We teach automation at a polytechnic college and have no fast parallel robot that students can watch, program and take apart. We need a three-arm delta pick robot in its own stand.

1. One machine this year, for about €5,000 in parts and outside work. The control cabinet is ours and is not part of this.
2. It picks smooth flat discs, 30 mm across or more and up to 0.1 kg, from above, and sets them down flat.
3. The working zone is 350 mm in diameter and 50 mm high. It starts at the top of our table, which is 800 mm square and 300 mm high and stands inside the robot's stand.
4. It moves 15 discs a minute, each carried 350 mm across the zone.
5. Everything fits a floor bay of 1.3 by 1.3 m, under a shelf at 1.35 m. Two people must be able to lift it: 40 kg at most.
6. Our cabinet holds the computer and drive electronics and gives 48 V DC for motion and 24 V DC for the rest. Air comes at 5 bar in a 6 mm tube. Cables to the cabinet unplug at the machine. At its sockets, a 50 N tug on a power or stop cable must not reach the contacts.
7. There is an emergency stop at the front. When power goes, the arms may sink, but no faster than 20 mm/s at the tool.
8. Students will write faulty programs. An arm driven to the end of its travel at full speed must not break anything.
9. The mechanism stays open to view. A damaged link can be changed in 30 minutes with hand tools. The room is dry and clean, use is four hours a day, and nobody will oil it.

## Design

**What the table and the bay fix**

The zone starts 300 mm above the floor. I put the shoulder axes at 840 mm, on a circle of 120 mm radius, and the platform's shafts on one of 58 mm. The cup's lip hangs 80 mm below those shafts, so they work between 380 and 430 mm. For the farthest disc, the lower hinge lies 237 mm behind its shoulder and 460 mm below it, which is 517 mm away. Arms of 150 mm with forearms of 350 mm give only 500 and can't reach. With 200 and 405 mm the arm works between 4 and 71 degrees below level. I allow it 40 up to 85 down.

The table must stand inside, so I want 1,000 mm between the posts. A single column would save rails, but it has to hold a 10 kg robot half a metre out, and its foot would have to run under the table. Four posts it is. Welded steel tube, 40 x 40 x 2, weighs 2.4 kg/m. The stand has 15.5 m of bars, so that is 37 kg before the robot is hung, and two people may lift only 40. Slotted aluminium profile brings the stand to about 24 kg. It also needs no welding jig for a single machine, and its slots take brackets, panel and cable clips wherever they are wanted. Posts are 40 x 40, top rails 40 x 60, and the lower rails are lighter because they only hold the feet apart. Three 40 x 40 beams meet above the middle, tied by a 5 mm deck. Six hangers carry the base plate from them.

**Three shoulders**

One crossing turns an arm by 58 degrees. In 0.9 s, with even speeding up and slowing down, that peaks at 129 degrees/s. Two crossings, four short vertical moves of 0.35 s and two pauses of 0.2 s make 3.6 s, against the 4 s allowed.

Weight and payload ask about 2.8 N m of one shoulder at worst, and about 4 N m with speeding up; both are estimates to be tested. The price aim points to closed-loop steppers with ordinary planetary heads, not servos. A 60 mm motor gives 1.2 N m, so direct drive is out. One 5:1 stage would give enough torque, but need 7 decides against it. With its phases shorted, at 0.42 N m/A and 1.5 ohm a phase, the motor resists with 0.42²/1.5 = 0.12 N m per rad/s. Through 25:1 that is multiplied by 625, and 2.8 N m of weight turns the shoulder at about 2 degrees/s, or 9 mm/s at the platform. At 5:1 it would sink 25 times faster. So I take two stages.

At its full 2 A the motor would put 1.2 x 25 x 0.9 = 27 N m through a head that bears 8, and 16 at the peak. The drivers therefore limit the current to 0.59 A for lasting load (8 N m) and 1.18 A at the peak (15.9 N m). At 240 degrees/s the motor turns at 1,000 rpm and its back-EMF is 44 V, just inside the 48 V supply.

The arm sits straight on the head's 12 mm shaft, which saves a second pair of bearings. At peak torque the elbow pushes with 15.9/0.2 = 80 N. The arm is 22 mm outside the front bearing and the two bearings are 16 mm apart, so the front one carries about 190 N from that. Rods that lean 26 degrees sideways also push the elbow along the shaft, with about 39 N at 200 mm from the axis, which adds 490 N at a right angle. Together that is about 520 N, which a 17 x 30 x 7 ball bearing stands, with a static rating of about 2,500 N. A 4 mm key takes 15.9/0.006 = 2,650 N on at least 18 mm² of the arm, 147 MPa, and 6061-T6 yields at about 240. A screw across a slit tail takes up its play. The arm is milled from 20 x 40 mm 6061 bar, with a pocket from below that removes 0.13 kg.

Each motor hangs on a bracket sawn from 80 x 80 x 8 angle and braced by two gussets. A linkage made only of hinges needs level shoulder axes, so the bracket's top and motor seat are milled square to each other. Two dowels set its heading in the base plate.

**Forearms that keep the disc flat**

Each forearm is a pair of equal rods 134 mm apart, which keeps the platform parallel to the base. At the zone's edge a rod leans asin(175/405) = 26 degrees sideways. Common rod ends tilt about half of that. Sprung ball sockets would do it, but they jump apart in a crash. I choose pinned forks: they swing 62 degrees each way, and students can see each axis.

The elbow shaft is 7075, turned, in two small ball bearings. Its flattened ends enter milled 6061 forks, and a shoulder screw turns in two flanged plastic bushes that need no oil. The slot is 7.6 mm, the flat 5.9 and the flanges 0.75 each, which leaves 0.2 mm of play. The platform has the same shafts, bearings and covers, so one set of parts serves six joints.

Carbon tubes would save about 50 g a rod, but they need bonded ends. The drives have torque to spare, so the rods are 10 mm 7075 bar, turned to a shoulder at each end and pinned.

The platform is a 3 mm laser-cut plate with three milled blocks. A 20 mm suction cup holds 11 N against the disc's 1 N, and fits inside a 30 mm disc. Fingers would need a drive of their own on the platform.

For one machine, no part gets a mould or die. Sheet parts are laser-cut, and one of them is folded; the other metal parts are sawn, turned or milled. Gear motors, corner brackets, bearings and air parts are bought.

**When a program goes wrong**

A still disc at each shoulder carries three slotted light sensors: two limits and home. A flag on the arm's tail passes through them. Four degrees beyond the upper end and six beyond the lower, the arm meets a rubber tube on a steel post, 55 mm from the axis. The lower one stops it at 91 degrees; arm and rods would line up at 96. Peak torque presses on the rubber with 15.9/0.055 = 290 N. It has 5 mm of stroke, and I estimate that an unbraked arm at top speed uses 3.5.

**Cables and building**

The motors stand still, so only the air tube has to flex; it runs along one forearm. Motor cables rise by the hangers through the deck. Each then passes a gland before its panel socket, and so does the stop cable. A folded cover closes over the pins and the interface board.

The stand is built first. Drives, arms and base plate are put together on the bench and lifted under the hangers as one head. The forearms and the platform follow. A forearm rod comes off with two shoulder screws and their nuts; on the one that carries the air tube, three cable ties are cut as well.

**Need by need**

1. Not costed yet: all parts and outside work have to be priced against the €5,000 before release. Stepper drives, stock profile and parts without moulds or dies serve the price.
2. Grip met, 11 N against 1 N. Flatness follows from the equal rods; what the bushes' play adds is to be tested.
3. Met: 71 degrees at the worst edge, and 77 even at 400 mm diameter. The table has 100 mm free on each side.
4. Met in speed, 3.6 s; torque to be tested.
5. Met: 1,080 mm wide, 1,172 deep over the stop button, 1,206 high over the cover's screws. The mass is 34 kg by estimate, without the guard and the slip clutches that are still to come.
6. Met for plugs, voltages and air tube, and for a tug on the machine's own motor and stop cables, whose glands grip 70 N. The cables from your cabinet rely on the clamps in their plugs: to be tested.
7. Met for the stop button, which is on the front rail. Sinking is about 9 mm/s by calculation, to be tested. It relies on relays in your cabinet that short the phases; please confirm that it has them or can take them, as this need stays open until then. The arms are slowed, not held, because there is no friction brake.
8. Not met yet, and to be tested. With the table in place, a run downwards can end on it before the lower buffers, and only the cup's rubber softens that blow. If a limit sensor failed and the drive kept pushing at top speed, the gear head would pass its peak and need inspection. A blow on the table can do the same. Whether the rubber would hold isn't shown: over 3.5 mm the drive's 290 N adds 1 J to the arm's own 1.3 J, so the stroke has to be worked out with both. Before release, each arm needs a slip clutch that gives way below the gear head's 16 N m but carries the 4 N m of normal work. Its setting and its room between shaft and arm have to be worked out, and the bearing load has to be worked out again with it.
9. Met for the open mechanism and for running without oiling; the 30 minutes are to be tested. How long the plastic bushes last at four hours a day has still to be worked out from their load and swing.

One more weak spot: a blocked cup in the middle of the table can press with 3 x 15.9/0.238 = 200 N until the drivers go into alarm, so hands stay out while it runs. Before release, the stand needs a clear guard, between its posts and over its top, that leaves the stop button outside and stops the drives when it is opened. Its door and switch, its fit round the deck, cables and tubes, and its mass have to be worked out. It adds to the price and comes off for lifting, as the 40 kg leave only 6. The model doesn't have the guard or the slip clutches yet.

design.py (build123d, millimetres) builds the pieces and their assembly, and ends with product, the parts list, where each made piece names the folder of its shop programs. Its other words: bodies: what moves as one, the first standing still; joins: how the copies of a body hold; joints: a tree, each at 0 in the pose drawn; flexible: thin and springy; stops: copies that meet at the end of a range; loops: pins that close a linkage; couples: gears, screws, belts and cables; cables: drawn only; order: each copy with the way it comes from, and how far; show: about six seconds of the product at work; yearly: how many are made in a year; spec: the ratings, loads, sizes and flows of such a product; drives: what moves each axis; tools: tool points with their payload. Part 1 of 3:

FILE: design.py
"""Three-arm delta pick robot with pinned forearms, hung in a frame of slotted profile."""
from collections import defaultdict
from functools import cache
from math import acos, asin, atan2, cos, degrees, hypot, radians, sin, tan

from build123d import *


# ---- Linkage. Each chain has its own frame: x outward, y along the shoulder axis toward the motor.
HEADINGS = {"front": -90, "right": 30, "left": 150}
SHOULDER_R, SHOULDER_Z = 120, 840
UPPER_ARM, FOREARM, ROD_SPACING, PLATFORM_R = 200, 405, 134, 58
ARM_UP, ARM_DOWN = 40, 85  # degrees from level; the flag darkens a limit sensor from 0.8 to 9.2 beyond each
OVER_UP, OVER_DOWN = 4, 6  # so far beyond them the arm meets a rubber buffer, with the flag still in that sensor
POSE = (5, -2, 454)  # the middle of the three platform shafts

# ---- Drives. At its full current the motor would put 27 N m through a gear head that bears 8, and 16 at the peak, so the drivers limit the current.
STAGE_RATIO, GEAR_EFFICIENCY = 5, 0.9  # two planetary stages give 25:1
MOTOR_TORQUE, MOTOR_AMPS = 1.2, 2  # N m at so many amperes a phase
DRIVE_VOLTS = 48  # the drivers' supply, above the motor's back-EMF at top speed
RATED_AMPS, PEAK_AMPS = 0.59, 1.18  # the limits set in each driver
SHOULDER_TORQUE_PER_AMP = MOTOR_TORQUE / MOTOR_AMPS * STAGE_RATIO**2 * GEAR_EFFICIENCY

# ---- Standard fasteners
PITCH = {3: 0.5, 4: 0.7, 5: 0.8, 6: 1, 8: 1.25}
CLEAR = {3: 3.4, 4: 4.5, 5: 5.5, 6: 6.6}
CAP_HEAD = {3: (5.5, 2.5), 4: (7, 3), 5: (8.5, 4), 6: (10, 5)}  # ISO 4762: head, key
SUNK_HEAD = {5: (11.2, 3)}  # ISO 10642: head, key
LEAD_IN, SMALL_LEAD_IN, EDGE_BREAK = 0.5, 0.3, 0.3
DOWEL_FIT, DOWEL_DEEP = 0.02, 5  # a dowel's seat is reamed that much under its size and that deep; its mate that much over
DOWEL_SLOT = 1  # the second dowel of each pair has a slot for its mate, that much longer than wide
SHEET, PLATE = 3, 5

# ---- Frame: 20-series profile with 6 mm slots and cores for M5
CELL, SLOT, SLOT_LIP, SLOT_WIDE, SLOT_DEEP, SLOT_FLOOR, CORE, SKIN = 20, 6, 1.6, 11, 6, 5.8, 4.2, 1.8
BAR = 2 * CELL
SPAN = 1000  # between the posts
FRAME_TOP, TOP_RAIL_H, LOWER_RAIL_TOP = 1125, 3 * CELL, 152
FOOT_H, FOOT_NUT, FOOT_PLATE, FOOT_STUD = 13, 4, 8, 30  # levelling feet
POST_BOTTOM = FOOT_H + FOOT_NUT + FOOT_PLATE
POST_L = FRAME_TOP - POST_BOTTOM
CORES = [(x * CELL / 2, y * CELL / 2) for x in (-1, 1) for y in (-1, 1)]
CORE_TAP = 14
BRACKET_T, BRACKET_GAP = 5, 2  # brackets are that much narrower than the profile
BLOCK_LEG, BLOCK_SCREW, ANGLE_LEG, ANGLE_SCREW = 45, 37, 30, 20
BRACKETS = {"Corner block": (BLOCK_SCREW, 2), "Narrow corner block": (BLOCK_SCREW, 1), "Angle bracket": (ANGLE_SCREW, 2)}  # screws from the corner, slots
HANGER_X, HANGER_Y = (60, 173), 65
BEAM_Z = FRAME_TOP - BAR / 2
BEAM_MITRE = 30
BEAM_START = -(HANGER_Y - BAR / 2 + HANGER_Y / 2) / cos(radians(BEAM_MITRE))  # it butts on the next beam
BEAM_SLANT = {"front": 0, "right": BEAM_MITRE, "left": -BEAM_MITRE}  # against its top rail
BEAM_END = {k: SPAN / 2 / cos(radians(a)) + HANGER_Y * tan(radians(a)) for k, a in BEAM_SLANT.items()}
TIE_BACK, TIE_HALF, TIE_MARGIN = 30, 24, 10  # tie plates on top of beams and rails

# ---- Base plate and shoulder drives
MOTOR, MOTOR_FACE = 60, 27.5
MOTOR_BOLTS = [(35 * cos(radians(a)), 35 * sin(radians(a))) for a in (45, 135, 225, 315)]  # M5 on a 70 mm circle
PILOT, PILOT_L, OUTPUT, OUTPUT_NECK = 37, 10, 12, 17
GEAR_L, FLANGE_L, STATOR_L, END_CAP_L = 60.5, 11, 27, 25.5
NOTCH_AT, NOTCH_R, CASE_ROUND = 26, 4, 68
REAR_FACE, REAR_BEVEL = 54, 4  # the end cap is bevelled from its round rear face out to its corners
TIE_SCREWS = [(27.5 * cos(radians(a)), 27.5 * sin(radians(a))) for a in (22, 112, 202, 292)]
CASE_SCREW, CASE_SCREW_L, CASE_SCREW_HEAD, CASE_SCREW_SUNK = 2.5, 5, 5, 3
HOOD_W, HOOD_H, HOOD_FROM, HOOD_TO, HOOD_EXIT = 32, 9, 88, 120, 109
HOOD_LEDGE, HOOD_SCREWS = 6, [(-12, -116.5), (12, -116.5)]
RING_D, SUN_D, PLANET_D, CARRIER_D, ROTOR_D, ROTOR_SHAFT = 48, 12, 17.6, 44, 35.6, 8  # inside the gear motor
KEY, KEY_L, KEY_SEAT, KEY_WAY = 4, 16, 2.5, 1.8  # DIN 6885
MOUNT_LEG, MOUNT_WALL, MOUNT_W = 80, 8, 70
MOUNT_SKIM, MOUNT_T, MOUNT_SEAT = 1, 6, 63  # milled off its top; left under the motor's milled seat, which is that wide
MOUNT_ROOF = MOUNT_WALL - MOUNT_SKIM
MOUNT_TOP = MOUNT_LEG - MOUNT_SKIM - MOTOR / 2  # above the shoulder axis
MOUNT_FACE = MOTOR_FACE - MOUNT_T
MOUNT_SCREWS = [(x, y) for x in (-22, 22) for y in (36, 94)]  # chain x from the shoulder, chain y
MOUNT_DOWELS, DOWEL, DOWEL_L = [(0, 36), (0, 94)], 4, 10  # pressed into the bracket, they slip into the base plate
GUSSET_L, GUSSET_H = 48.5, 42
GUSSET_SCREWS = [(MOUNT_T / 2, -MOUNT_T / 2), (MOUNT_T / 2, -33), (43.5, -MOUNT_T / 2)]  # from the bracket's corner
BASE_Z = SHOULDER_Z + MOUNT_TOP
HANGER_L = FRAME_TOP - BAR - BASE_Z - PLATE
LOBE = [(40, MOUNT_FACE + 0.5), (195, MOUNT_FACE + 0.5), (195, 105), (35, 105)]
BASE_HOLE = 50
DISC_R, DISC_T, DISC_FLAT, DISC_CORNER = 72, 4, 39, 35
SENSOR_R = 59
SENSORS = [(90, 1), (180, -1), (225, -1)]  # lower limit, home, upper limit: angle, side of the holder
SENSOR_T, SENSOR_W, SENSOR_GAP, SENSOR_PLUG = 7, 13.4, 5, 15
HOLDER_LEG, HOLDER_T, HOLDER_W = 20, 3, 8
HOLDER_FOOT_HOLES, HOLDER_LEG_HOLES = (9, 16), (10, 17)
HOLDER_HOLE = 3.2  # a close fit on its screws, which keeps the sensor within half a degree
BUFFER_D, BUFFER_BORE, BUFFER_L, BUFFER_AT = 20, 8, 14, 55  # it meets the arm that far from the shoulder
BUFFER_FOOT_D, BUFFER_FOOT, BUFFER_NECK, BUFFER_HEAD_D, BUFFER_HEAD, BUFFER_LEAD_IN = 16, 7, 8.3, 10, 2, 1  # of its post
BUFFER_SCREW, BUFFER_TAP, BUFFER_DRILL = 5, 7.5, 9.5
BUFFER_POST_L = BUFFER_FOOT + BUFFER_L + BUFFER_HEAD

# ---- Upper arm
ARM_W, ARM_H, ARM_TAIL = 20, 40, 24
POCKET_FROM, POCKET_TO, POCKET_W, POCKET_DEEP = 66, 178, 14, 32  # from below, beyond the land that meets the lower buffer
SLIT, CLAMP_X, CLAMP_SCREW = 1.5, -14, 6
HUB_D, HUB_T = 28, 5
HUB_SCREWS = [(10.5 * cos(radians(a)), 10.5 * sin(radians(a))) for a in (45, 135, 225, 315)]
FLAG_T, FLAG_R, FLAG_W, FLAG_TIP, FLAG_SCREWS = 1.5, 52, 7, 9, [(16, -12), (16, 12)]
FLAG_DOWELS, FLAG_DOWEL, FLAG_DOWEL_L, FLAG_DOWEL_DRILL = [(6, -13), (6, 13)], 3, 8, 8  # pressed into the arm, they clock the flag within 0.1 degrees
SENSOR_LIFT = MOUNT_FACE - DISC_T - (ARM_W + FLAG_T + SENSOR_W) / 2  # off the disc: the flag runs in the middle of each slot
M3_TAP, M3_DRILL = 8.5, 11

# ---- Cross shafts, forearms, platform
BEARING_D, BEARING_W, BALL = 19, 5, 2.4  # 6800
SHIM, SHIM_BORE = 0.2, 19.2  # the outer rings stand that far proud of the arm or block, and a shim as thick lies under each cover
COLLAR_HALF = ARM_W / 2 + SHIM - BEARING_W
COVER_L, COVER_H, COVER_BORE = 30, 40, 15
COVER_SCREWS = [(x, y) for x in (-10, 10) for y in (-15, 15)]
SHAFT_D, SHAFT_SEAT, SHAFT_RUN, SHAFT_COLLAR = 10, 10.01, 9.96, 12.4
CLEVIS, CLEVIS_L, CLEVIS_SLOT, CLEVIS_SLOT_L = 16, 55, 7.6, 34  # the fork swings 62.3 degrees each way; between the buffers it needs 60.9
CLEVIS_NECK = CLEVIS_L - CLEVIS / 2  # from the pin to the rod's end of the block
SHAFT_L = ROD_SPACING + CLEVIS
PIN, PIN_L, PIN_HEAD, PIN_HEAD_H, PIN_THREAD, PIN_THREAD_L, PIN_NECK_L = 4, 12, 7, 3, 3, 7, 1.5  # shoulder screw
BUSH_D, BUSH_BORE, BUSH_L, BUSH_FLANGE, BUSH_T = 5.5, 4.04, 3, 9.5, 0.75
FORK_PLAY = 0.2  # along the pin; it takes up the scatter of fork, flats and both flanges
FLAT_T, FLAT_FROM = CLEVIS_SLOT - 2 * BUSH_T - FORK_PLAY, 41
ROD_D, SPIGOT_D, SPIGOT_L = 10, 7.98, 14
SOCKET_D, SOCKET_DEEP, SOCKET_DRILL = 8, 15, 17  # H7
ROD_PIN, ROD_PIN_AT = 3, 7  # spring pin, that far from the rod's shoulder
ROD_L = FOREARM - 2 * CLEVIS_NECK  # between the shoulders
BLOCK_L, BLOCK_UP, BLOCK_DOWN, BLOCK_SCREWS = 40, 15, 30, (-12, 12)
BLOCK_DOWELS, BLOCK_DOWEL, BLOCK_DOWEL_DRILL = [(16, 6), (-16, -6)], 3, 8  # pressed into the block, they slip into the plate
PLATFORM_TIP = PLATFORM_R + BLOCK_L / 2
STEM_D, STEM_HOLE, STEM_TOP, STEM_BOTTOM, STEM_HEX, STEM_HEX_H, STEM_BORE = 10, 10.5, 27, -34, 14, 4, 4.2
STEM_PITCH, STEM_RELIEF, STEM_RELIEF_L, STEM_PORT, STEM_PORT_TAP, SEAL_T = 1, 8.6, 2, 5, 7, 1
CUP_D, CUP_NECK, CUP_H, CUP_HEX_H = 20, 15, 9, 3
TUBE, MOTOR_CABLE, STOP_CABLE, LEAD = 6, 7, 6, 3
TUBE_TIES = [(85, 50), (165, 80), (250, 120)]  # from the upper pin, and round the rod
CLIP_W, CLIP_BAND, CLIP_GRIP, CLIP_REACH = 10, 1.2, 2.6, 8  # nylon P-clips; the reach is from the cable to the screw

# ---- Deck and socket panel, in the left chain's frame
PANEL_FACE = HANGER_Y + BAR / 2
PANEL_FROM, PANEL_TO, PANEL_BOTTOM, PANEL_TOP = 60, 193, 1025, 1170
PANEL_SCREWS = [(x, z) for x in (HANGER_X[0] + CELL / 2, HANGER_X[1] - CELL / 2) for z in (1032, 1078)]
SOCKETS, SOCKET_Z, SOCKET_PLAY = [(76, 16), (108, 20), (140, 20), (172, 20)], 1150, 0.2  # x and size: GX16 for the stop loop, GX20 for the motors
GX = {16: (19, 11.5, 7.5, 13.2), 20: (24, 13, 8.5, 17)}  # flange, length before and behind the panel's back, bore for the plug
GX_FLAT = 0.5  # off each side of a socket's thread; its hole has the same two flats
DECK_HALF, DECK_BACK, DECK_HOLE = 195, -165, 60
DECK_SCREWS = [(x, HANGER_Y + y) for x in (-40, 115) for y in (-CELL / 2, CELL / 2)]  # in each beam's own frame
BOARD_AT, BOARD_L, BOARD_W, BOARD_T, BOARD_CORNER, BOARD_LIFT = (108, -112), 100, 80, 1.6, 2, 10
BOARD_HOLES = [(x * 45, y * 35) for x in (-1, 1) for y in (-1, 1)]
BOARD_SENSOR_PLUGS = [(x, y) for y in (28, 12, -4) for x in (-26, -4, 18)]
BOARD_VALVE_PLUG = (-40, -18)
BOARD_DSUB_HOLES = [(x * 33.3 / 2, 9.12 - BOARD_W / 2) for x in (-1, 1)]  # right-angle D-sub DA-15
VALVE_AT, VALVE_T, VALVE_HOLES = (-127, -72), 18, [(-17.5, 9), (17.5, 9)]
EJECTOR_AT, EJECTOR_T, EJECTOR_HOLES = (-75, -140), 18, [(-14, 9), (14, 9)]
SOCKET_LIFT = SOCKET_Z - FRAME_TOP - PLATE  # above the deck
GLAND, GLAND_PITCH, GLAND_THREAD, GLAND_FLATS, GLAND_HEX, GLAND_NECK, GLAND_H = 16, 1.5, 8, 19, 4.5, 14, 22  # M16 x 1.5, EN 62444
GLAND_BORE, GLAND_SEAL, GLAND_NUT, GLAND_NUT_H, GLAND_HOLE = 10.8, 13.2, 22, 5, 16.5
GLAND_PLATE_X, GLAND_PLATE_Y, GLAND_PLATE_H, GLAND_PLATE_FOOT, GLAND_PLATE_T = (61, 189), 42, 40, 20, 2  # y is its face toward the sockets
GLANDS = [GLAND_PLATE_X[1] - x for x, _ in SOCKETS]  # from the plate's outer end
GLAND_PLATE_SCREWS = [((a + b) / 2, 12) for a, b in zip(GLANDS, GLANDS[1:])]  # between the glands, and from that face
GUARD_X, GUARD_Y, GUARD_H = (-34.5, PANEL_TO), (-160, PANEL_FACE - 0.5), 70  # the deck cover: its outside, and its height inside
GUARD_T, GUARD_BEND, GUARD_GAP = 2, 2, 0.5  # sheet, inside radius, and the gap under its walls
GUARD_SCREWS = [(-24, 29), (182, -10), (182, -148), (38, -148)]  # clear of the beams under the deck
GUARD_SOCKET_NOTCH, GUARD_PLUG_NOTCH = (PANEL_FROM + 4, 36), (48, 29)  # from that x and so high, which the socket panel closes; wide and high, for the D-sub plug
GUARD_ENTRIES = (40, -110)  # y of the slots in its wall at -x, for the stop cable and the valve's lead
ENTRY_SLOT, ENTRY_BORE, ENTRY_RIM, ENTRY_LIP = 12, 8, 16, 2  # their grommets, which the cover shuts in against the deck
FITTING_H = 19
STOP_HOLES = [(-27, -CELL), (27, CELL)]
REGULATOR_HOLES = [(-30, 0), (30, 0)]

UP = (Align.CENTER, Align.CENTER, Align.MIN)
DOWN = (Align.CENTER, Align.CENTER, Align.MAX)


def turned(point, angle):
    """A point of the plane, turned about the origin."""
    c, s = cos(radians(angle)), sin(radians(angle))
    return (point[0] * c - point[1] * s, point[0] * s + point[1] * c)


def all_round(points):
    """The points of one chain, repeated for all three."""
    return [turned(p, a) for a in (0, 120, 240) for p in points]


def chain_angles(centre, heading):
    """Arm below level, rods from plumb, and rods sideways, with the platform's middle at centre."""
    x, y = turned(centre, -heading)
    x, z = x + PLATFORM_R - SHOULDER_R, SHOULDER_Z - centre[2]
    far = hypot(x, z)
    arm = atan2(z, x) - acos((UPPER_ARM**2 + far**2 + y**2 - FOREARM**2) / (2 * UPPER_ARM * far))
    lean = atan2(UPPER_ARM * cos(arm) - x, z - UPPER_ARM * sin(arm))
    return degrees(arm), degrees(lean), degrees(asin(y / FOREARM))


def tapped(size, deep, drilled):
    """A tapped hole at the current locations."""
    Cylinder(size / 2, deep, align=DOWN, mode=Mode.SUBTRACT)
    Cylinder((size - PITCH[size]) / 2, drilled, align=DOWN, mode=Mode.SUBTRACT)


def dowel_seat(size, drilled):
    """A reamed hole at the current locations; the dowel is pressed in down to the step that the drill leaves."""
    Cylinder((size - DOWEL_FIT) / 2, DOWEL_DEEP, align=DOWN, mode=Mode.SUBTRACT)
    Cylinder(size / 2 - 0.1, drilled, align=DOWN, mode=Mode.SUBTRACT)


def dowel_mates(size, dowels):
    """For each pair of dowels, a reamed hole that sets the place and a milled slot that sets the heading.
    The slot points at the hole, so the distance between the two dowels needn't be close."""
    with BuildSketch() as mates:
        for hole, slot in zip(dowels[::2], dowels[1::2]):
            with Locations(hole):
                Circle((size + DOWEL_FIT) / 2)
            with Locations(slot):
                SlotCenterToCenter(DOWEL_SLOT, size + DOWEL_FIT, rotation=degrees(atan2(hole[1] - slot[1], hole[0] - slot[0])))
    return mates.sketch


def rims(part, diameter):
    return [e for e in part.edges().filter_by(GeomType.CIRCLE) if abs(2 * e.radius - diameter) < 0.001]


def lathe_outline(*points):
    """A half section in (radius, z), ready to revolve."""
    with BuildSketch(Plane.XZ) as outline:
        with BuildLine():
            Polyline(*points, close=True)
        make_face()
    return outline.sketch


# ======== Frame

@cache
def profile_section(across, high):
    """Slotted profile of so many cells: a slot on each outer side of a cell, a core in it, and one hollow between the cells."""
    w, h = across * CELL, high * CELL
    knee = SLOT_DEEP - (SLOT_WIDE - SLOT_FLOOR) / 2
    slot = [(SLOT / 2, 0), (SLOT / 2, -SLOT_LIP), (SLOT_WIDE / 2, -SLOT_LIP), (SLOT_WIDE / 2, -knee), (SLOT_FLOOR / 2, -SLOT_DEEP)]
    with BuildSketch() as section:
        RectangleRounded(w, h, 1)
        for angle, cells, deep in ((0, across, h), (90, high, w), (180, across, h), (270, high, w)):
            hollow = [(3, -SKIN), (3, -4), (6, -7), (6, -deep / 2 - 1)]
            for shape, count in ((slot, cells), (hollow, cells - 1)):
                for k in range(count):
                    middle = (k - (count - 1) / 2) * CELL
                    corners = [(middle + x, deep / 2 + y) for x, y in [*reversed(shape), *((-x, y) for x, y in shape)]]
                    Polygon(*[turned(p, angle) for p in corners], align=None, mode=Mode.SUBTRACT)
        with GridLocations(CELL, CELL, across, high):
            Circle(CORE / 2, mode=Mode.SUBTRACT)
    return section.sketch


def tapped_bar(length):
    """40 x 40 profile along z, its four cores tapped M5 at the lower end."""
    with BuildPart() as bar:
        extrude(profile_section(2, 2), length, dir=(0, 0, 1))
        with Locations(*CORES):
            Cylinder(2.5, CORE_TAP, align=UP, mode=Mode.SUBTRACT)
    return bar.part


def make_post():
    return tapped_bar(POST_L)


def make_hanger():
    return tapped_bar(HANGER_L)


def make_top_rail():
    with BuildPart() as rail:
        extrude(Plane.YZ * profile_section(2, 3), SPAN / 2, both=True)
    return rail.part


def make_lower_rail():
    with BuildPart() as rail:
        extrude(Plane.YZ * profile_section(2, 1), SPAN / 2, both=True)
    return rail.part


def make_cross_rail():
    with BuildPart() as rail:
        extrude(Plane.YZ * profile_section(1, 1), SPAN / 2, both=True)
    return rail.part


def beam(chain):
    """Along x, mitred against the next beam at one end and against a top rail at the other."""
    with BuildPart() as bar:
        extrude(Plane.YZ.offset(BEAM_START - BAR) * profile_section(2, 2), BEAM_END[chain] - BEAM_START + 2 * BAR, dir=(1, 0, 0))
        split(bisect_by=Plane((BEAM_START, 0, 0), z_dir=(*turned((1, 0), BEAM_MITRE), 0)))
        split(bisect_by=Plane((BEAM_END[chain], 0, 0), z_dir=(*turned((-1, 0), -BEAM_SLANT[chain]), 0)))
    return bar.part


def make_front_beam():
    return beam("front")


def make_right_beam():
    return beam("right")


def make_left_beam():
    return beam("left")


def tie_holes(slant):
    """Two over the rail's inner slot, two over the beam; the origin is where the beam's middle meets the rail."""
    return [(CELL / 2, -TIE_HALF), (CELL / 2, TIE_HALF), turned((-TIE_BACK, CELL / 2), slant), turned((-TIE_BACK, -CELL / 2), slant)]


def tie_plate(slant):
    back = TIE_BACK + TIE_MARGIN
    with BuildPart() as plate:
        with BuildSketch() as outline:
            Polygon((0, -TIE_HALF - TIE_MARGIN), (CELL, -TIE_HALF - TIE_MARGIN), (CELL, TIE_HALF + TIE_MARGIN), (0, TIE_HALF + TIE_MARGIN),
                    turned((-back, BAR / 2), slant), turned((-back, -BAR / 2), slant), align=None)
            fillet(outline.vertices(), 4)
            with Locations(*tie_holes(slant)):
                Circle(CLEAR[5] / 2, mode=Mode.SUBTRACT)
        extrude(amount=PLATE)
    return plate.part


def make_square_tie_plate():
    return tie_plate(0)


def make_slanted_tie_plate():
    return tie_plate(BEAM_MITRE)


def make_foot_plate():
    """Its screws are sunk, so that a spanner reaches the foot's lock nut."""
    with BuildPart() as plate:
        with BuildSketch():
            RectangleRounded(BAR, BAR, 2)
            Circle(4, mode=Mode.SUBTRACT)  # M8
        extrude(amount=FOOT_PLATE)
        with Locations(*[Pos(x, y, 0) * Rot(180, 0, 0) for x, y in CORES]):
            CounterSinkHole(CLEAR[5] / 2, SUNK_HEAD[5][0] / 2, FOOT_PLATE, 90)
    return plate.part


DECK_BOLTS = all_round(DECK_SCREWS)
DECK_TAPS = ([(BOARD_AT[0] + x, BOARD_AT[1] + y) for x, y in BOARD_HOLES] + [(VALVE_AT[0] - x, VALVE_AT[1] - y) for x, y in VALVE_HOLES]
             + [(EJECTOR_AT[0] + x, EJECTOR_AT[1] + y) for x, y in EJECTOR_HOLES] + [(GLAND_PLATE_X[1] - x, GLAND_PLATE_Y - y) for x, y in GLAND_PLATE_SCREWS])


def make_deck():
    """Ties the three beams together and carries board, valve, ejector, gland plate and cover."""
    with BuildPart() as deck:
        with BuildSketch():
            with Locations((0, (PANEL_FACE + DECK_BACK) / 2)):
                RectangleRounded(2 * DECK_HALF, PANEL_FACE - DECK_BACK, 5)
            Circle(DECK_HOLE / 2, mode=Mode.SUBTRACT)
        extrude(amount=PLATE)
        chamfer(deck.faces().filter_by(Plane.XY).edges(), EDGE_BREAK)
        with Locations(*DECK_BOLTS):
            Hole(CLEAR[5] / 2)
        with Locations(*DECK_TAPS):
            Hole(1.5)  # M3
        with Locations(*GUARD_SCREWS):
            Hole(2)  # M4
    return deck.part


def two_flats(d):
    """The section of a GX socket's thread, or of its hole."""
    with BuildSketch() as section:
        Circle(d / 2)
        Rectangle(d - 2 * GX_FLAT, d, mode=Mode.INTERSECT)
    return section.sketch


def make_socket_panel():
    """The flats in its holes keep the sockets from turning with their plugs."""
    with BuildPart() as panel:
        with BuildSketch():
            with Locations(((PANEL_TO - PANEL_FROM) / 2, (PANEL_TOP - PANEL_BOTTOM) / 2)):
                RectangleRounded(PANEL_TO - PANEL_FROM, PANEL_TOP - PANEL_BOTTOM, 2)
            with Locations(*[(x - PANEL_FROM, z - PANEL_BOTTOM) for x, z in PANEL_SCREWS]):
                Circle(CLEAR[4] / 2, mode=Mode.SUBTRACT)
            for x, size in SOCKETS:
                with Locations((x - PANEL_FROM, SOCKET_Z - PANEL_BOTTOM)):
                    add(two_flats(size + SOCKET_PLAY), mode=Mode.SUBTRACT)
        extrude(amount=SHEET)
    return panel.part


def make_gland_plate():
    """Angle 40 x 20 x 2. It stands on the deck behind the sockets with a gland in line with each, so that no pull or twist of a cable reaches the pins."""
    (start, end), t = GLAND_PLATE_X, GLAND_PLATE_T
    with BuildPart() as plate:
        with BuildSketch(Plane.YZ):
            Polygon((0, 0), (GLAND_PLATE_FOOT, 0), (GLAND_PLATE_FOOT, t), (t, t), (t, GLAND_PLATE_H), (0, GLAND_PLATE_H), align=None)
        extrude(amount=end - start)
        with Locations(*[Pos(x, 0, SOCKET_LIFT) * Rot(90, 0, 0) for x in GLANDS]):
            Hole(GLAND_HOLE / 2, t)
        with Locations(*[(x, y, t) for x, y in GLAND_PLATE_SCREWS]):
            Hole(CLEAR[3] / 2, t)
    return plate.part


def guard_section(start, end):
    """Across the deck cover: its top and two of its walls."""
    with BuildSketch() as section:
        with Locations(((start + end) / 2, 0)):
            RectangleRounded(end - start, 2 * (GUARD_H + GUARD_T), GUARD_BEND + GUARD_T)
            RectangleRounded(end - start - 2 * GUARD_T, 2 * GUARD_H, GUARD_BEND, mode=Mode.SUBTRACT)
        with Locations(((start + end) / 2, GUARD_GAP)):
            Rectangle(end - start, 2 * GUARD_H, align=(Align.CENTER, Align.MAX), mode=Mode.SUBTRACT)
    return section.sketch


def make_deck_cover():
    """Folded from one sheet, with open corners. It shuts in the sockets' pins, the glands, the board and the hole that the cables rise through.
    Every opening in its walls runs out at the lower edge, so it lifts off with all cables in place."""
    (left, right), (back, front), corner = GUARD_X, GUARD_Y, GUARD_BEND + GUARD_T
    with BuildPart() as cover:
        extrude(Plane.XZ.offset(corner - front) * guard_section(left, right), front - back - 2 * corner, dir=(0, -1, 0))
        extrude(Plane.YZ.offset(left + corner) * guard_section(back, front), right - left - 2 * corner, dir=(1, 0, 0))
        with Locations((GUARD_SOCKET_NOTCH[0], front, 0)):
            Box(right - corner - GUARD_SOCKET_NOTCH[0], GUARD_T, GUARD_SOCKET_NOTCH[1], align=(Align.MIN, Align.MAX, Align.MIN), mode=Mode.SUBTRACT)
        with Locations((BOARD_AT[0], back, 0)):
            Box(GUARD_PLUG_NOTCH[0], GUARD_T, GUARD_PLUG_NOTCH[1], align=(Align.CENTER, Align.MIN, Align.MIN), mode=Mode.SUBTRACT)
        with BuildSketch(Plane.YZ.offset(left)):
            with Locations(*[(y, 0) for y in GUARD_ENTRIES]):
                SlotCenterToCenter(ENTRY_RIM, ENTRY_SLOT, rotation=90)
        extrude(amount=GUARD_T, mode=Mode.SUBTRACT)
        with Locations(*[(x, y, GUARD_H + GUARD_T) for x, y in GUARD_SCREWS]):
            Hole(CLEAR[4] / 2, GUARD_T)
    return cover.part


# ======== Base plate and shoulders

BASE_BOLTS = all_round([(hx + x, HANGER_Y + y) for hx in HANGER_X for x, y in CORES])
BASE_SCREWS = all_round([(SHOULDER_R + x, y) for x, y in MOUNT_SCREWS])
BASE_DOWELS = all_round([(SHOULDER_R + x, y) for x, y in MOUNT_DOWELS])


def make_base_plate():
    """Three lobes, each over a motor and beside its arm."""
    with BuildPart() as plate:
        with BuildSketch() as outline:
            Polygon(*all_round(LOBE), align=None)
            fillet(outline.vertices(), 3)
            Circle(BASE_HOLE / 2, mode=Mode.SUBTRACT)
        extrude(amount=PLATE)
        chamfer(plate.faces().filter_by(Plane.XY).edges(), EDGE_BREAK)
        for holes, d in ((BASE_BOLTS, CLEAR[5]), (BASE_SCREWS, CLEAR[4])):
            with Locations(*holes):
                Hole(d / 2)
        extrude(dowel_mates(DOWEL, BASE_DOWELS), PLATE, mode=Mode.SUBTRACT)
        chamfer(plate.edges(Select.LAST).group_by(Axis.Z)[0], SMALL_LEAD_IN)
    return plate.part


def make_motor_bracket():
    """Angle 80 x 80 x 8, its top and the motor's seat milled square to each other. The origin is its outer corner; one leg lies along +y, the other hangs to -z."""
    low, seat = MOUNT_SKIM - MOUNT_LEG, MOUNT_SEAT / 2 - MOUNT_TOP
    with BuildPart() as bracket:
        with BuildSketch(Plane.YZ):
            Polygon((0, 0), (0, low), (MOUNT_T, low), (MOUNT_T, seat), (MOUNT_WALL, seat), (MOUNT_WALL, -MOUNT_ROOF), (MOUNT_LEG, -MOUNT_ROOF), (MOUNT_LEG, 0), align=None)
        extrude(amount=MOUNT_W / 2, both=True)
        with Locations(Plane((0, 0, -MOUNT_TOP), x_dir=(1, 0, 0), z_dir=(0, -1, 0))):
            Hole(PILOT / 2, MOUNT_T)  # H7, for the gear head's pilot
            with Locations(*MOTOR_BOLTS):
                Hole(CLEAR[5] / 2, MOUNT_T)
        chamfer(ShapeList(rims(bracket, PILOT)).sort_by(Axis.Y)[-1], LEAD_IN)
        with Locations(*[(x, y - MOUNT_FACE) for x, y in MOUNT_SCREWS]):
            Hole(2, MOUNT_ROOF)  # M4
        with Locations(*[(x, y - MOUNT_FACE) for x, y in MOUNT_DOWELS]):
            dowel_seat(DOWEL, MOUNT_ROOF)
        with Locations(*[Pos(side * MOUNT_W / 2, y, z) * Rot(0, side * 90, 0) for side in (-1, 1) for y, z in GUSSET_SCREWS]):
            tapped(3, M3_TAP, M3_DRILL)
    return bracket.part


def make_gusset():
    with BuildPart() as gusset:
        with BuildSketch() as outline:
            Polygon((0, 0), (0, -GUSSET_H), (MOUNT_T, -GUSSET_H), (GUSSET_L, -MOUNT_T), (GUSSET_L, 0), align=None)
            fillet(outline.vertices(), 1)
            with Locations(*GUSSET_SCREWS):
                Circle(CLEAR[3] / 2, mode=Mode.SUBTRACT)
        extrude(amount=SHEET)
    return gusset.part


DISC_SCREWS = [turned((SENSOR_R, side * (SENSOR_T / 2 + y)), angle) for angle, side in SENSORS for y in HOLDER_FOOT_HOLES]
ARM_STOPS = [-ARM_UP - OVER_UP, ARM_DOWN + OVER_DOWN]
BUFFERS = [turned((BUFFER_AT, side * (ARM_H + BUFFER_D) / 2), -angle) for side, angle in zip((1, -1), ARM_STOPS)]


def make_sensor_disc():
    """The round plate at each shoulder. It stands still and carries the three sensors and the two buffers."""
    with BuildPart() as disc:
        with BuildSketch() as outline:
            Circle(DISC_R)
            with Locations((DISC_FLAT + DISC_R, 0)):
                Rectangle(2 * DISC_R, 2 * DISC_R, mode=Mode.SUBTRACT)
            fillet(outline.vertices().group_by(Axis.X)[-1], DISC_CORNER)
            Circle(PILOT / 2 + 0.4, mode=Mode.SUBTRACT)
            with Locations(*MOTOR_BOLTS):
                Circle(CLEAR[5] / 2, mode=Mode.SUBTRACT)
            with Locations(*DISC_SCREWS):
                Circle(1.5, mode=Mode.SUBTRACT)  # M3
        extrude(amount=DISC_T)
        with Locations(*[Pos(x, y, 0) * Rot(180, 0, 0) for x, y in BUFFERS]):  # sunk, so that the screws pass the base plate's edge
            CounterSinkHole(CLEAR[BUFFER_SCREW] / 2, SUNK_HEAD[BUFFER_SCREW][0] / 2, DISC_T, 90)
    return disc.part


def make_sensor_holder():
    """Angle 20 x 20 x 3. Its foot is screwed to the disc from the arm's side; its leg is tapped M3 for the sensor."""
    with BuildPart() as holder:
        with BuildSketch(Plane.YZ):
            Polygon((0, 0), (HOLDER_LEG, 0), (HOLDER_LEG, HOLDER_T), (HOLDER_T, HOLDER_T), (HOLDER_T, HOLDER_LEG), (0, HOLDER_LEG), align=None)
        extrude(amount=HOLDER_W / 2, both=True)
        with Locations(*[(0, y, HOLDER_T) for y in HOLDER_FOOT_HOLES]):
            Hole(HOLDER_HOLE / 2, HOLDER_T)
        with Locations(*[Pos(0, 0, z) * Rot(90, 0, 0) for z in HOLDER_LEG_HOLES]):
            Hole(1.5, HOLDER_T)
    return holder.part


def make_buffer_post():
    """It stands on the sensor disc at z = 0, screwed on from behind. The buffer is pushed over its head and grips its neck."""
    foot, neck, head, under = BUFFER_FOOT_D / 2, BUFFER_NECK / 2, BUFFER_HEAD_D / 2, BUFFER_FOOT + BUFFER_L
    with BuildPart() as post:
        revolve(lathe_outline((0, 0), (foot, 0), (foot, BUFFER_FOOT), (neck, BUFFER_FOOT), (neck, under), (head, under), (head, BUFFER_POST_L), (0, BUFFER_POST_L)), Axis.Z)
        chamfer(post.edges().sort_by(Axis.Z)[-1], BUFFER_LEAD_IN)
        with Locations(Rot(180, 0, 0)):
            tapped(BUFFER_SCREW, BUFFER_TAP, BUFFER_DRILL)
    return post.part


def make_buffer():
    """A length of rubber tube, 70 Shore A, with 5 mm of stroke before the arm would reach the post's head. The drive's peak torque, 290 N here,
    squeezes it by 2 mm; an arm that runs in unbraked at top speed, with 1.3 J, by 3.5 mm."""
    with BuildPart() as buffer:
        Cylinder(BUFFER_D / 2, BUFFER_L, align=UP)
        Hole(BUFFER_BORE / 2)
    return buffer.part


# ======== Arms, forearms, platform

def make_upper_arm():
    """Along x from the shoulder axis, which is y. Keyed, and clamped by a screw across the slit in its tail."""
    tip = UPPER_ARM + COVER_L / 2
    with BuildPart() as arm:
        with BuildSketch(Plane.XZ):
            with Locations(((tip - ARM_TAIL) / 2, 0)):
                Rectangle(tip + ARM_TAIL, ARM_H)
            Circle(OUTPUT / 2, mode=Mode.SUBTRACT)
            with Locations((UPPER_ARM, 0)):
                Circle(BEARING_D / 2, mode=Mode.SUBTRACT)
        extrude(amount=ARM_W / 2, both=True)
        chamfer(rims(arm, OUTPUT) + rims(arm, BEARING_D), LEAD_IN)
        Box(OUTPUT / 2 + KEY_WAY, ARM_W, KEY, align=(Align.MIN, Align.CENTER, Align.CENTER), mode=Mode.SUBTRACT)
        Box(ARM_TAIL, ARM_W, SLIT, align=(Align.MAX, Align.CENTER, Align.CENTER), mode=Mode.SUBTRACT)
        with BuildSketch(Plane.XY.offset(-ARM_H / 2)):
            with Locations(((POCKET_FROM + POCKET_TO) / 2, 0)):
                SlotOverall(POCKET_TO - POCKET_FROM, POCKET_W)
        extrude(amount=POCKET_DEEP, mode=Mode.SUBTRACT)
        with Locations((CLAMP_X, 0, 0)):
            Cylinder(CLEAR[CLAMP_SCREW] / 2, ARM_H / 2, align=UP, mode=Mode.SUBTRACT)
            Cylinder(CLAMP_SCREW / 2, ARM_H / 2, align=DOWN, mode=Mode.SUBTRACT)
        with Locations(*[Pos(x, -ARM_W / 2, z) * Rot(90, 0, 0) for x, z in HUB_SCREWS], *[Pos(x, ARM_W / 2, z) * Rot(-90, 0, 0) for x, z in FLAG_SCREWS],
                       *[Pos(UPPER_ARM + x, side * ARM_W / 2, z) * Rot(-side * 90, 0, 0) for side in (-1, 1) for x, z in COVER_SCREWS]):
            tapped(3, M3_TAP, M3_DRILL)
        with Locations(*[Pos(x, ARM_W / 2, z) * Rot(-90, 0, 0) for x, z in FLAG_DOWELS]):
            dowel_seat(FLAG_DOWEL, FLAG_DOWEL_DRILL)
    return arm.part


def make_hub_cap():
    """Screwed to the arm and to the end of the output shaft, it pulls arm and flag against the shaft's shoulder."""
    with BuildPart() as cap:
        Cylinder(HUB_D / 2, HUB_T, align=UP)
        chamfer(cap.edges().sort_by(Axis.Z)[-1], 0.3)
        Hole(CLEAR[4] / 2)
        with Locations(*HUB_SCREWS):
            Hole(CLEAR[3] / 2)
    return cap.part


def make_flag():
    """Its tongue points away from the elbow and runs through the sensors' slots."""
    with BuildPart() as flag:
        with BuildSketch() as outline:
            half = [(21, 17), (-8, 17), (FLAG_TIP - FLAG_R, FLAG_W / 2), (-FLAG_R, FLAG_W / 2)]
            Polygon(*half, *[(x, -y) for x, y in reversed(half)], align=None)
            fillet(outline.vertices(), 1.5)
            Circle(OUTPUT / 2 + 0.3, mode=Mode.SUBTRACT)
            Rectangle(OUTPUT / 2 + KEY_WAY + 0.3, KEY + 0.8, align=(Align.MIN, Align.CENTER), mode=Mode.SUBTRACT)
            with Locations(*FLAG_SCREWS):
                Circle(CLEAR[3] / 2, mode=Mode.SUBTRACT)
        extrude(amount=FLAG_T)
        extrude(dowel_mates(FLAG_DOWEL, FLAG_DOWELS), FLAG_T, mode=Mode.SUBTRACT)
        chamfer(flag.edges(Select.LAST).group_by(Axis.Z)[0], SMALL_LEAD_IN)
    return flag.part


def cover_plate(bore, thick):
    with BuildPart() as plate:
        with BuildSketch():
            RectangleRounded(COVER_L, COVER_H, 1.5)
            Circle(bore / 2, mode=Mode.SUBTRACT)
            with Locations(*COVER_SCREWS):
                Circle(CLEAR[3] / 2, mode=Mode.SUBTRACT)
        extrude(amount=thick)
    return plate.part


def make_bearing_cover():
    """It bears on the outer ring only. The two of a pair hold both bearings against the shaft's collar, metal on metal either way."""
    return cover_plate(COVER_BORE, SHEET)


def make_shim():
    """It lies round the outer ring. Each pair is picked from foils of 0.05 to 0.25, to leave the shaft 0 to 0.03 of end play with the covers tight."""
    return cover_plate(SHIM_BORE, SHIM)


def make_cross_shaft():
    """Along z: a collar between two bearing seats, and at each end two flats with an H7 hole along x, which takes a bush from each side."""
    # The lathe's centre holes stay in its ends and are not drawn
    collar, seat, end = COLLAR_HALF, ARM_W / 2 + 1, SHAFT_L / 2
    half = [(SHAFT_COLLAR / 2, collar), (SHAFT_SEAT / 2, collar), (SHAFT_SEAT / 2, seat), (SHAFT_RUN / 2, seat + 1),
            (SHAFT_RUN / 2, end - LEAD_IN), (SHAFT_RUN / 2 - LEAD_IN, end), (0, end)]
    with BuildPart() as shaft:
        revolve(lathe_outline(*half, *[(r, -z) for r, z in reversed(half)]), Axis.Z)
        with Locations(*[(x * (FLAT_T + SHAFT_D) / 2, 0, z * (FLAT_FROM + end) / 2) for x in (-1, 1) for z in (-1, 1)]):
            Box(SHAFT_D, SHAFT_D, end - FLAT_FROM, mode=Mode.SUBTRACT)
        with Locations(*[Pos(0, 0, z * ROD_SPACING / 2) * Rot(0, 90, 0) for z in (-1, 1)]):
            Hole(BUSH_D / 2)
        chamfer(rims(shaft, BUSH_D), SMALL_LEAD_IN)
    return shaft.part


def make_clevis():
    """The pin lies along x at the origin, through a reamed cheek at +x and into a tapped one at -x; the rod leaves toward -z."""
    with BuildPart() as clevis:
        with Locations((0, 0, CLEVIS / 2)):
            Box(CLEVIS, CLEVIS, CLEVIS_L, align=DOWN)
        with Locations(Pos(CLEVIS / 2, 0, 0) * Rot(0, 90, 0)):
            CounterSinkHole(PIN / 2, PIN / 2 + SMALL_LEAD_IN, CLEVIS / 2, 90)  # H7
            Hole(PIN_THREAD / 2, CLEVIS)  # M3
        with BuildSketch(Plane.XZ):
            with Locations((0, CLEVIS / 2)):
                SlotOverall(2 * CLEVIS_SLOT_L, CLEVIS_SLOT, rotation=90)
        extrude(amount=CLEVIS, both=True, mode=Mode.SUBTRACT)
        with Locations(Pos(0, 0, -CLEVIS_NECK) * Rot(180, 0, 0)):
            CounterSinkHole(SOCKET_D / 2, SOCKET_D / 2 + SMALL_LEAD_IN, SOCKET_DEEP, 90)
            Hole(SOCKET_D / 2 - 0.1, SOCKET_DRILL)
        with Locations(Pos(0, CLEVIS / 2, ROD_PIN_AT - CLEVIS_NECK) * Rot(-90, 0, 0)):
            Hole(ROD_PIN / 2, CLEVIS)
        chamfer(clevis.edges().filter_by(Axis.Y).group_by(Axis.Z)[-1].sort_by(Axis.X)[1:3], LEAD_IN)  # the fork's mouth
    return clevis.part


def make_rod():
    """Its two shoulders set the forearm's length; its two parallel cross holes clock the clevises."""
    shoulder, tip, r = ROD_L / 2, ROD_L / 2 + SPIGOT_L, SPIGOT_D / 2
    half = [(ROD_D / 2, shoulder), (r, shoulder), (r, tip - LEAD_IN), (r - LEAD_IN, tip), (0, tip)]
    with BuildPart() as rod:
        revolve(lathe_outline(*half, *[(x, -z) for x, z in reversed(half)]), Axis.Z)
        with Locations(*[Pos(0, 0, end * (shoulder + ROD_PIN_AT)) * Rot(90, 0, 0) for end in (-1, 1)]):
            Hole(ROD_PIN / 2)
    return rod.part


def make_platform_block():
    """The shaft's axis is y. It takes the same bearings and covers as an elbow."""
    with BuildPart() as block:
        with Locations((0, 0, BLOCK_UP)):
            Box(BLOCK_L, ARM_W, BLOCK_UP + BLOCK_DOWN, align=DOWN)
        with Locations(Rot(90, 0, 0)):
            Hole(BEARING_D / 2)
        chamfer(rims(block, BEARING_D), LEAD_IN)
        with Locations(*[Pos(x, side * ARM_W / 2, z) * Rot(-side * 90, 0, 0) for side in (-1, 1) for z, x in COVER_SCREWS],
                       *[Pos(x, 0, -BLOCK_DOWN) * Rot(180, 0, 0) for x in BLOCK_SCREWS]):
            tapped(3, M3_TAP, M3_DRILL)
        with Locations(*[Pos(x, y, -BLOCK_DOWN) * Rot(180, 0, 0) for x, y in BLOCK_DOWELS]):
            dowel_seat(BLOCK_DOWEL, BLOCK_DOWEL_DRILL)
    return block.part


PLATFORM_SCREWS = all_round([(PLATFORM_R + x, 0) for x in BLOCK_SCREWS])
PLATFORM_DOWELS = all_round([(PLATFORM_R + x, y) for x, y in BLOCK_DOWELS])


def make_platform_plate():
    with BuildPart() as plate:
        with BuildSketch() as outline:
            Polygon(*all_round([(PLATFORM_TIP, -ARM_W / 2), (PLATFORM_TIP, ARM_W / 2)]), align=None)
            fillet(outline.vertices(), 2)
            Circle(STEM_HOLE / 2, mode=Mode.SUBTRACT)
            with Locations(*PLATFORM_SCREWS):
                Circle(CLEAR[3] / 2, mode=Mode.SUBTRACT)
        extrude(amount=SHEET)
        extrude(dowel_mates(BLOCK_DOWEL, PLATFORM_DOWELS), SHEET, mode=Mode.SUBTRACT)
        chamfer(plate.edges(Select.LAST).group_by(Axis.Z)[-1], SMALL_LEAD_IN)
    return plate.part


def make_cup_stem():
    """The hexagon bears under the platform at z = 0 and takes the second spanner. M10 x 1 outside, an M5 port at each end."""
    r, bore, port = STEM_D / 2, STEM_BORE / 2, STEM_PORT / 2
    with BuildPart() as stem:
        revolve(lathe_outline(
            (port, STEM_BOTTOM), (r - LEAD_IN, STEM_BOTTOM), (r, STEM_BOTTOM + LEAD_IN), (r, 0),
            (STEM_RELIEF / 2, 0), (STEM_RELIEF / 2, STEM_RELIEF_L), (r, STEM_RELIEF_L), (r, STEM_TOP - 0.7), (r - 0.7, STEM_TOP), (port, STEM_TOP),
            (port, STEM_TOP - STEM_PORT_TAP), (bore, STEM_TOP - STEM_PORT_TAP), (bore, STEM_BOTTOM + STEM_PORT_TAP), (port, STEM_BOTTOM + STEM_PORT_TAP)), Axis.Z)
        with BuildSketch():
            RegularPolygon(STEM_HEX / 2, 6, major_radius=False)
            Circle(bore, mode=Mode.SUBTRACT)
        extrude(amount=-STEM_HEX_H)
    return stem.part


def make_interface_board():
    """Feeds the nine sensors, gathers their signals on one plug, and drives the valve."""
    with BuildPart() as board:
        with BuildSketch():
            RectangleRounded(BOARD_L, BOARD_W, BOARD_CORNER)
            with Locations(*BOARD_HOLES, *BOARD_DSUB_HOLES):
                Circle(1.6, mode=Mode.SUBTRACT)
        extrude(amount=BOARD_T)
    return board.part


# ======== Bought: the gear motor. z is its axis, 0 its mounting face, the shaft points to +z and y is up.

FLANGE_Z = -GEAR_L - FLANGE_L
STATOR_Z = FLANGE_Z - STATOR_L
END_Z = STATOR_Z - END_CAP_L
OUTPUT_END = MOTOR_FACE + ARM_W / 2 - 0.5  # short of the arm's face, so that the hub cap bears on the arm
OUTPUT_BEARINGS, ROTOR_BEARINGS = (2, -14), (FLANGE_Z + 3, STATOR_Z - 10.5)
RESOLVER_Z = END_Z + 5


@cache
def notched_square():
    with BuildSketch() as square:
        Rectangle(MOTOR, MOTOR)
        with GridLocations(2 * (NOTCH_AT + NOTCH_R), 2 * (NOTCH_AT + NOTCH_R), 2, 2):
            RectangleRounded(4 * NOTCH_R, 4 * NOTCH_R, NOTCH_R, mode=Mode.SUBTRACT)
        Circle(CASE_ROUND / 2, mode=Mode.INTERSECT)
    return square.sketch


def make_gear_housing():
    with BuildPart() as housing:
        with BuildSketch():
            RectangleRounded(MOTOR, MOTOR, 2)
        extrude(amount=-GEAR_L)
        Cylinder(PILOT / 2 - 0.01, PILOT_L, align=UP)
        chamfer(housing.edges().sort_by(Axis.Z)[-1], LEAD_IN)
        revolve(lathe_outline((0, PILOT_L), (9, PILOT_L), (9, 9), (15, 9), (15, 2), (13, 2), (13, -7), (15, -7), (15, -15),
                              (RING_D / 2, -15), (RING_D / 2, -GEAR_L), (0, -GEAR_L)), Axis.Z, mode=Mode.SUBTRACT)
        with Locations(*MOTOR_BOLTS):
            tapped(5, 10, 12)
    return housing.part


def planet_carrier(top, wide):
    """A carrier plate with three planets under it, drawn at their pitch circles."""
    with Locations((0, 0, top)):
        Cylinder(CARRIER_D / 2, 5, align=DOWN)
    with Locations((0, 0, top - 5)), PolarLocations((RING_D + SUN_D) / 4, 3):
        Cylinder(3, wide + 1, align=DOWN)
        with Locations((0, 0, -0.5)):
            Cylinder(PLANET_D / 2, wide, align=DOWN)


def make_output_shaft():
    shoulder = MOTOR_FACE - ARM_W / 2 - FLAG_T
    with BuildPart() as shaft:
        revolve(lathe_outline((0, -17), (OUTPUT_NECK / 2 - 0.02, -17), (OUTPUT_NECK / 2 - 0.02, shoulder), (OUTPUT / 2 - 0.005, shoulder),
                              (OUTPUT / 2 - 0.005, OUTPUT_END - LEAD_IN), (OUTPUT / 2 - LEAD_IN, OUTPUT_END), (0, OUTPUT_END)), Axis.Z)
        planet_carrier(-17, 13)
        with BuildSketch(Plane.YZ.offset(OUTPUT / 2 - KEY_SEAT)):
            with Locations((0, MOTOR_FACE)):
                SlotOverall(KEY_L, KEY - 0.03, rotation=90)  # P9
        extrude(amount=KEY, mode=Mode.SUBTRACT)
        with Locations((0, 0, OUTPUT_END)):
            tapped(4, 10, 12)
    return shaft.part


def make_first_carrier():
    with BuildPart() as carrier:
        planet_carrier(-37, 12)
        with Locations((0, 0, -37)):
            Cylinder(SUN_D / 2, 14.5, align=UP)
    return carrier.part


def make_motor_flange():
    with BuildPart() as flange:
        with BuildSketch(Plane.XY.offset(FLANGE_Z)):
            RectangleRounded(MOTOR, MOTOR, 2)
        extrude(amount=FLANGE_L)
        revolve(lathe_outline((0, -GEAR_L), (7, -GEAR_L), (7, FLANGE_Z + 10), (11, FLANGE_Z + 10), (11, FLANGE_Z + 3), (25, FLANGE_Z + 3), (25, FLANGE_Z), (0, FLANGE_Z)),
                Axis.Z, mode=Mode.SUBTRACT)
        with BuildSketch(Plane.XY.offset(FLANGE_Z)):  # the heads of the four screws that hold it to the gear head
            with GridLocations(2 * NOTCH_AT, 2 * NOTCH_AT, 2, 2):
                Circle(3.5)
                RegularPolygon(1.5, 6, major_radius=False, mode=Mode.SUBTRACT)
        extrude(amount=-4)
    return flange.part


def make_stator():
    with BuildPart() as stator:
        with BuildSketch(Plane.XY.offset(STATOR_Z)):
            add(notched_square())
            Circle(25, mode=Mode.SUBTRACT)
            with PolarLocations(21.5, 8):
                Rectangle(8, 5)
            with PolarLocations(18.2, 8):
                Rectangle(2.6, 11)
            Circle(ROTOR_D / 2 + 0.2, mode=Mode.SUBTRACT)
        extrude(amount=STATOR_L)
    return stator.part


def make_windings():
    """Eight coils, joined by their lead ring."""
    with BuildPart() as coils:
        with BuildSketch(Plane.XY.offset(STATOR_Z - 2.7)):
            with PolarLocations(21.7, 8):
                Rectangle(4, 13)
        extrude(amount=STATOR_L + 5.4)
        with BuildSketch(Plane.XY.offset(STATOR_Z - 2.7)):
            Circle(23)
            Circle(21.5, mode=Mode.SUBTRACT)
        extrude(amount=1.5)
        with BuildSketch(Plane.XY.offset(STATOR_Z)):
            with PolarLocations(21.7, 8):
                Rectangle(5, 5)
        extrude(amount=STATOR_L, mode=Mode.SUBTRACT)
    return coils.part


def make_rotor():
    """Sun pinion, two rotor cups with the magnet between them, and the resolver's rotor, on one shaft."""
    r, middle = ROTOR_SHAFT / 2 - 0.02, STATOR_Z + STATOR_L / 2
    with BuildPart() as rotor:
        revolve(lathe_outline(
            (0, -42.5), (SUN_D / 2, -42.5), (SUN_D / 2, -56), (r, -56), (r, FLANGE_Z - 1), (ROTOR_D / 2, FLANGE_Z - 1), (ROTOR_D / 2, middle + 1), (15, middle + 1),
            (15, middle - 1), (ROTOR_D / 2, middle - 1), (ROTOR_D / 2, STATOR_Z + 1), (r, STATOR_Z + 1), (r, RESOLVER_Z + 6), (10, RESOLVER_Z + 6), (10, RESOLVER_Z), (0, RESOLVER_Z)), Axis.Z)
    return rotor.part

def make_end_cap():
    with BuildPart() as cap:
        extrude(Plane.XY.offset(END_Z) * notched_square(), END_CAP_L, dir=(0, 0, 1))
        revolve(lathe_outline((REAR_FACE / 2, END_Z), (CASE_ROUND / 2 + 1, END_Z), (CASE_ROUND / 2 + 1, END_Z + REAR_BEVEL)), Axis.Z, mode=Mode.SUBTRACT)
        with Locations(*[Pos(x, y, END_Z) * Rot(180, 0, 0) for x, y in TIE_SCREWS]):
            CounterBoreHole(CASE_SCREW / 2, CASE_SCREW_HEAD / 2 + 0.3, CASE_SCREW_SUNK, CASE_SCREW_SUNK + CASE_SCREW_L + 1)
        revolve(lathe_outline((0, STATOR_Z), (25, STATOR_Z), (25, STATOR_Z - 3.5), (11, STATOR_Z - 3.5), (11, STATOR_Z - 10.5), (7, STATOR_Z - 10.5), (7, STATOR_Z - 12),
                              (22, STATOR_Z - 12), (22, END_Z + 3), (0, END_Z + 3)), Axis.Z, mode=Mode.SUBTRACT)
        with Locations((0, 0, END_Z)):
            Cylinder(25.5, 0.8, align=UP, mode=Mode.SUBTRACT)  # the round recess in the rear face
        with Locations(Pos(0, MOTOR / 2, -HOOD_EXIT - 4) * Rot(-90, 0, 0)):
            Cylinder(2.5, 10, align=DOWN, mode=Mode.SUBTRACT)  # the leads' way to the hood
    return cap.part


def make_resolver():
    with BuildPart() as resolver:
        with BuildSketch(Plane.XY.offset(RESOLVER_Z)):
            Circle(22)
            Circle(18, mode=Mode.SUBTRACT)
            with PolarLocations(14.5, 8):
                Rectangle(8.4, 5)
        extrude(amount=6)
    return resolver.part


def make_cable_hood():
    top = MOTOR / 2
    with BuildPart() as hood:
        with BuildSketch(Plane.YZ):
            Polygon((top, -HOOD_TO), (top + HOOD_H, -HOOD_TO + 1), (top + HOOD_H, -HOOD_EXIT + 6), (top + 3, -HOOD_FROM), (top, -HOOD_FROM), align=None)
        extrude(amount=HOOD_W / 2, both=True)
        fillet(hood.edges().filter_by(Axis.X).filter_by_position(Axis.Y, top + 1, top + HOOD_H + 1), 1.5)
        with Locations(Pos(0, top + HOOD_H, -HOOD_EXIT) * Rot(-90, 0, 0)):
            Cylinder(5, 3, align=UP)
            Hole(3.6)
        with Locations(*[Pos(x, top + HOOD_H, z) * Rot(-90, 0, 0) for x, z in HOOD_SCREWS]):
            Box(CASE_SCREW_HEAD + 4, CASE_SCREW_HEAD + 3, HOOD_H - HOOD_LEDGE, align=DOWN, mode=Mode.SUBTRACT)
            Hole(CASE_SCREW / 2, HOOD_H)
    return hood.part


def make_case_screw():
    """The pan-head screws of the end cap and of the hood."""
    # Only the first length of the shank is drawn
    with BuildPart() as screw:
        Cylinder(CASE_SCREW_HEAD / 2, 2, align=UP)
        fillet(screw.edges().sort_by(Axis.Z)[-1], 1)
        Cylinder(CASE_SCREW / 2 - 0.02, CASE_SCREW_L, align=DOWN)
        with Locations(Pos(0, 0, 2), Pos(0, 0, 2) * Rot(0, 0, 90)):
            Box(2.6, 0.6, 1.2, align=DOWN, mode=Mode.SUBTRACT)
    return screw.part


def motor_bearing(bore, outside, wide):
    """Both rings and the balls between them."""
    pitch, ball = (bore + outside) / 4, 0.3 * (outside - bore)
    with BuildPart() as bearing:
        with BuildSketch():
            Circle(outside / 2)
            Circle(pitch + 0.35 * ball, mode=Mode.SUBTRACT)
            Circle(pitch - 0.35 * ball)
            Circle(bore / 2, mode=Mode.SUBTRACT)
        extrude(amount=wide)
        with Locations((0, 0, wide / 2)), PolarLocations(pitch, 8):
            Sphere(ball / 2, rotation=(0, 90, 0))
    return bearing.part


# ======== Bought: screws and small standard parts

def key_socket(top, key, deep):
    with BuildSketch(Plane.XY.offset(top)) as hexagon:
        RegularPolygon(key / 2, 6, major_radius=False)
    extrude(hexagon.sketch, amount=-deep, mode=Mode.SUBTRACT)


def cap_screw(size, length):
    head, key = CAP_HEAD[size]
    r, tip, edge = size / 2, 0.6 * PITCH[size], 0.1 * size
    with BuildPart() as screw:
        revolve(lathe_outline((0, -length), (r - tip, -length), (r, tip - length), (r, 0), (head / 2, 0), (head / 2, size - edge), (head / 2 - edge, size), (0, size)), Axis.Z)
        key_socket(size, key, 0.55 * size)
    return screw.part


def button_screw(length):
    with BuildPart() as screw:
        revolve(lathe_outline((0, -length), (1.2, -length), (1.5, 0.3 - length), (1.5, 0), (2.85, 0), (2.85, 0.3), (2.3, 1.1), (1.3, 1.65), (0, 1.65)), Axis.Z)
        key_socket(1.65, 2, 1.1)
    return screw.part


def sunk_screw(size, length):
    head, key = SUNK_HEAD[size]
    r, tip = size / 2, 0.6 * PITCH[size]
    with BuildPart() as screw:
        revolve(lathe_outline((0, -length), (r - tip, -length), (r, tip - length), (r, r - head / 2), (head / 2, 0), (0, 0)), Axis.Z)
        key_socket(0, key, 0.37 * size)
    return screw.part


def nut(size, flats, high):
    with BuildPart() as body:
        with BuildSketch():
            RegularPolygon(flats / 2, 6, major_radius=False)
            Circle(size / 2, mode=Mode.SUBTRACT)
        extrude(amount=high)
    return body.part


def slot_nut(size):
    """Its shoulders bear under the lips at z = 0; the slot runs along x. A sprung ball on the slot's floor keeps it wherever it is put,
    in upright slots too, and it can be rolled in from the front at any time."""
    half, ball = [(2.9, 0.8), (2.9, 0), (4.2, 0), (4.2, -2), (3, -3.2)], 1.4
    with BuildPart() as body:
        with BuildSketch(Plane.YZ.offset(4)):
            Polygon(*half, *[(-y, z) for y, z in reversed(half)], align=None)
        extrude(amount=12, dir=(-1, 0, 0))
        with Locations((-5.5, 0, SLOT_LIP - SLOT_DEEP + ball)):
            Sphere(ball)
        Hole(size / 2)
    return body.part


def bracket_holes(screw_at, slots):
    """The faces under the screws of a corner bracket whose legs lie along +x and +z."""
    across = [(k - (slots - 1) / 2) * CELL for k in range(slots)]
    return [[Pos(screw_at, y, BRACKET_T) for y in across], [Pos(BRACKET_T, y, screw_at) * Rot(0, 90, 0) for y in across]]


def corner_block(slots):
    t, web = BRACKET_T, BLOCK_SCREW - 6
    with BuildPart() as block:
        with BuildSketch(Plane.XZ):
            Polygon((0, 0), (BLOCK_LEG, 0), (BLOCK_LEG, t), (web, t), (t, web), (t, BLOCK_LEG), (0, BLOCK_LEG), align=None)
            with Locations((8, 8)):
                Circle(4, mode=Mode.SUBTRACT)
        extrude(amount=(slots * CELL - BRACKET_GAP) / 2, both=True)
        with Locations(*sum(bracket_holes(BLOCK_SCREW, slots), [])):
            Hole(CLEAR[5] / 2, t)
    return block.part


def make_angle_bracket():
    t = BRACKET_T
    with BuildPart() as bracket:
        with BuildSketch(Plane.XZ):
            Polygon((0, 0), (ANGLE_LEG, 0), (ANGLE_LEG, t), (t, t), (t, ANGLE_LEG), (0, ANGLE_LEG), align=None)
        extrude(amount=(BAR - BRACKET_GAP) / 2, both=True)
        with BuildSketch(Plane.XZ):
            Polygon((t, t), (ANGLE_LEG, t), (t, ANGLE_LEG), align=None)
        extrude(amount=2, both=True)
        with Locations(*sum(bracket_holes(ANGLE_SCREW, 2), [])):
            Hole(CLEAR[5] / 2, t)
    return bracket.part


def make_levelling_foot():
    with BuildPart() as foot:
        revolve(lathe_outline((0, -FOOT_H), (15, -FOOT_H), (15, -9), (11, -7), (8, -6), (4, -6), (4, FOOT_STUD - 0.8), (3.2, FOOT_STUD), (0, FOOT_STUD)), Axis.Z)
        with BuildSketch():
            RegularPolygon(7, 6, major_radius=False)
        extrude(amount=-6)
    return foot.part


def bearing_ring(bore, outside, edge, track, mode):
    """One ring of a 6800."""
    # The balls are drawn as one bead on the outer ring, which runs in the inner ring's groove
    with BuildPart() as body:
        Cylinder(outside / 2, BEARING_W, align=UP)
        Hole(bore / 2)
        chamfer(rims(body, edge), 0.3)
        with Locations((0, 0, BEARING_W / 2)):
            Torus((SHAFT_D + BEARING_D) / 4, track / 2, mode=mode)
    return body.part


def make_sealing_washer():
    with BuildPart() as washer:
        Cylinder(5, SEAL_T, align=UP)
        Hole(2.65)
    return washer.part


def dowel(size, length):
    with BuildPart() as pin:
        Cylinder(size / 2, length, align=UP)
        chamfer(rims(pin, size), 0.1 * size)
    return pin.part


def make_key():
    with BuildPart() as key:
        with BuildSketch():
            SlotOverall(KEY_L, KEY)
        extrude(amount=KEY)
    return key.part
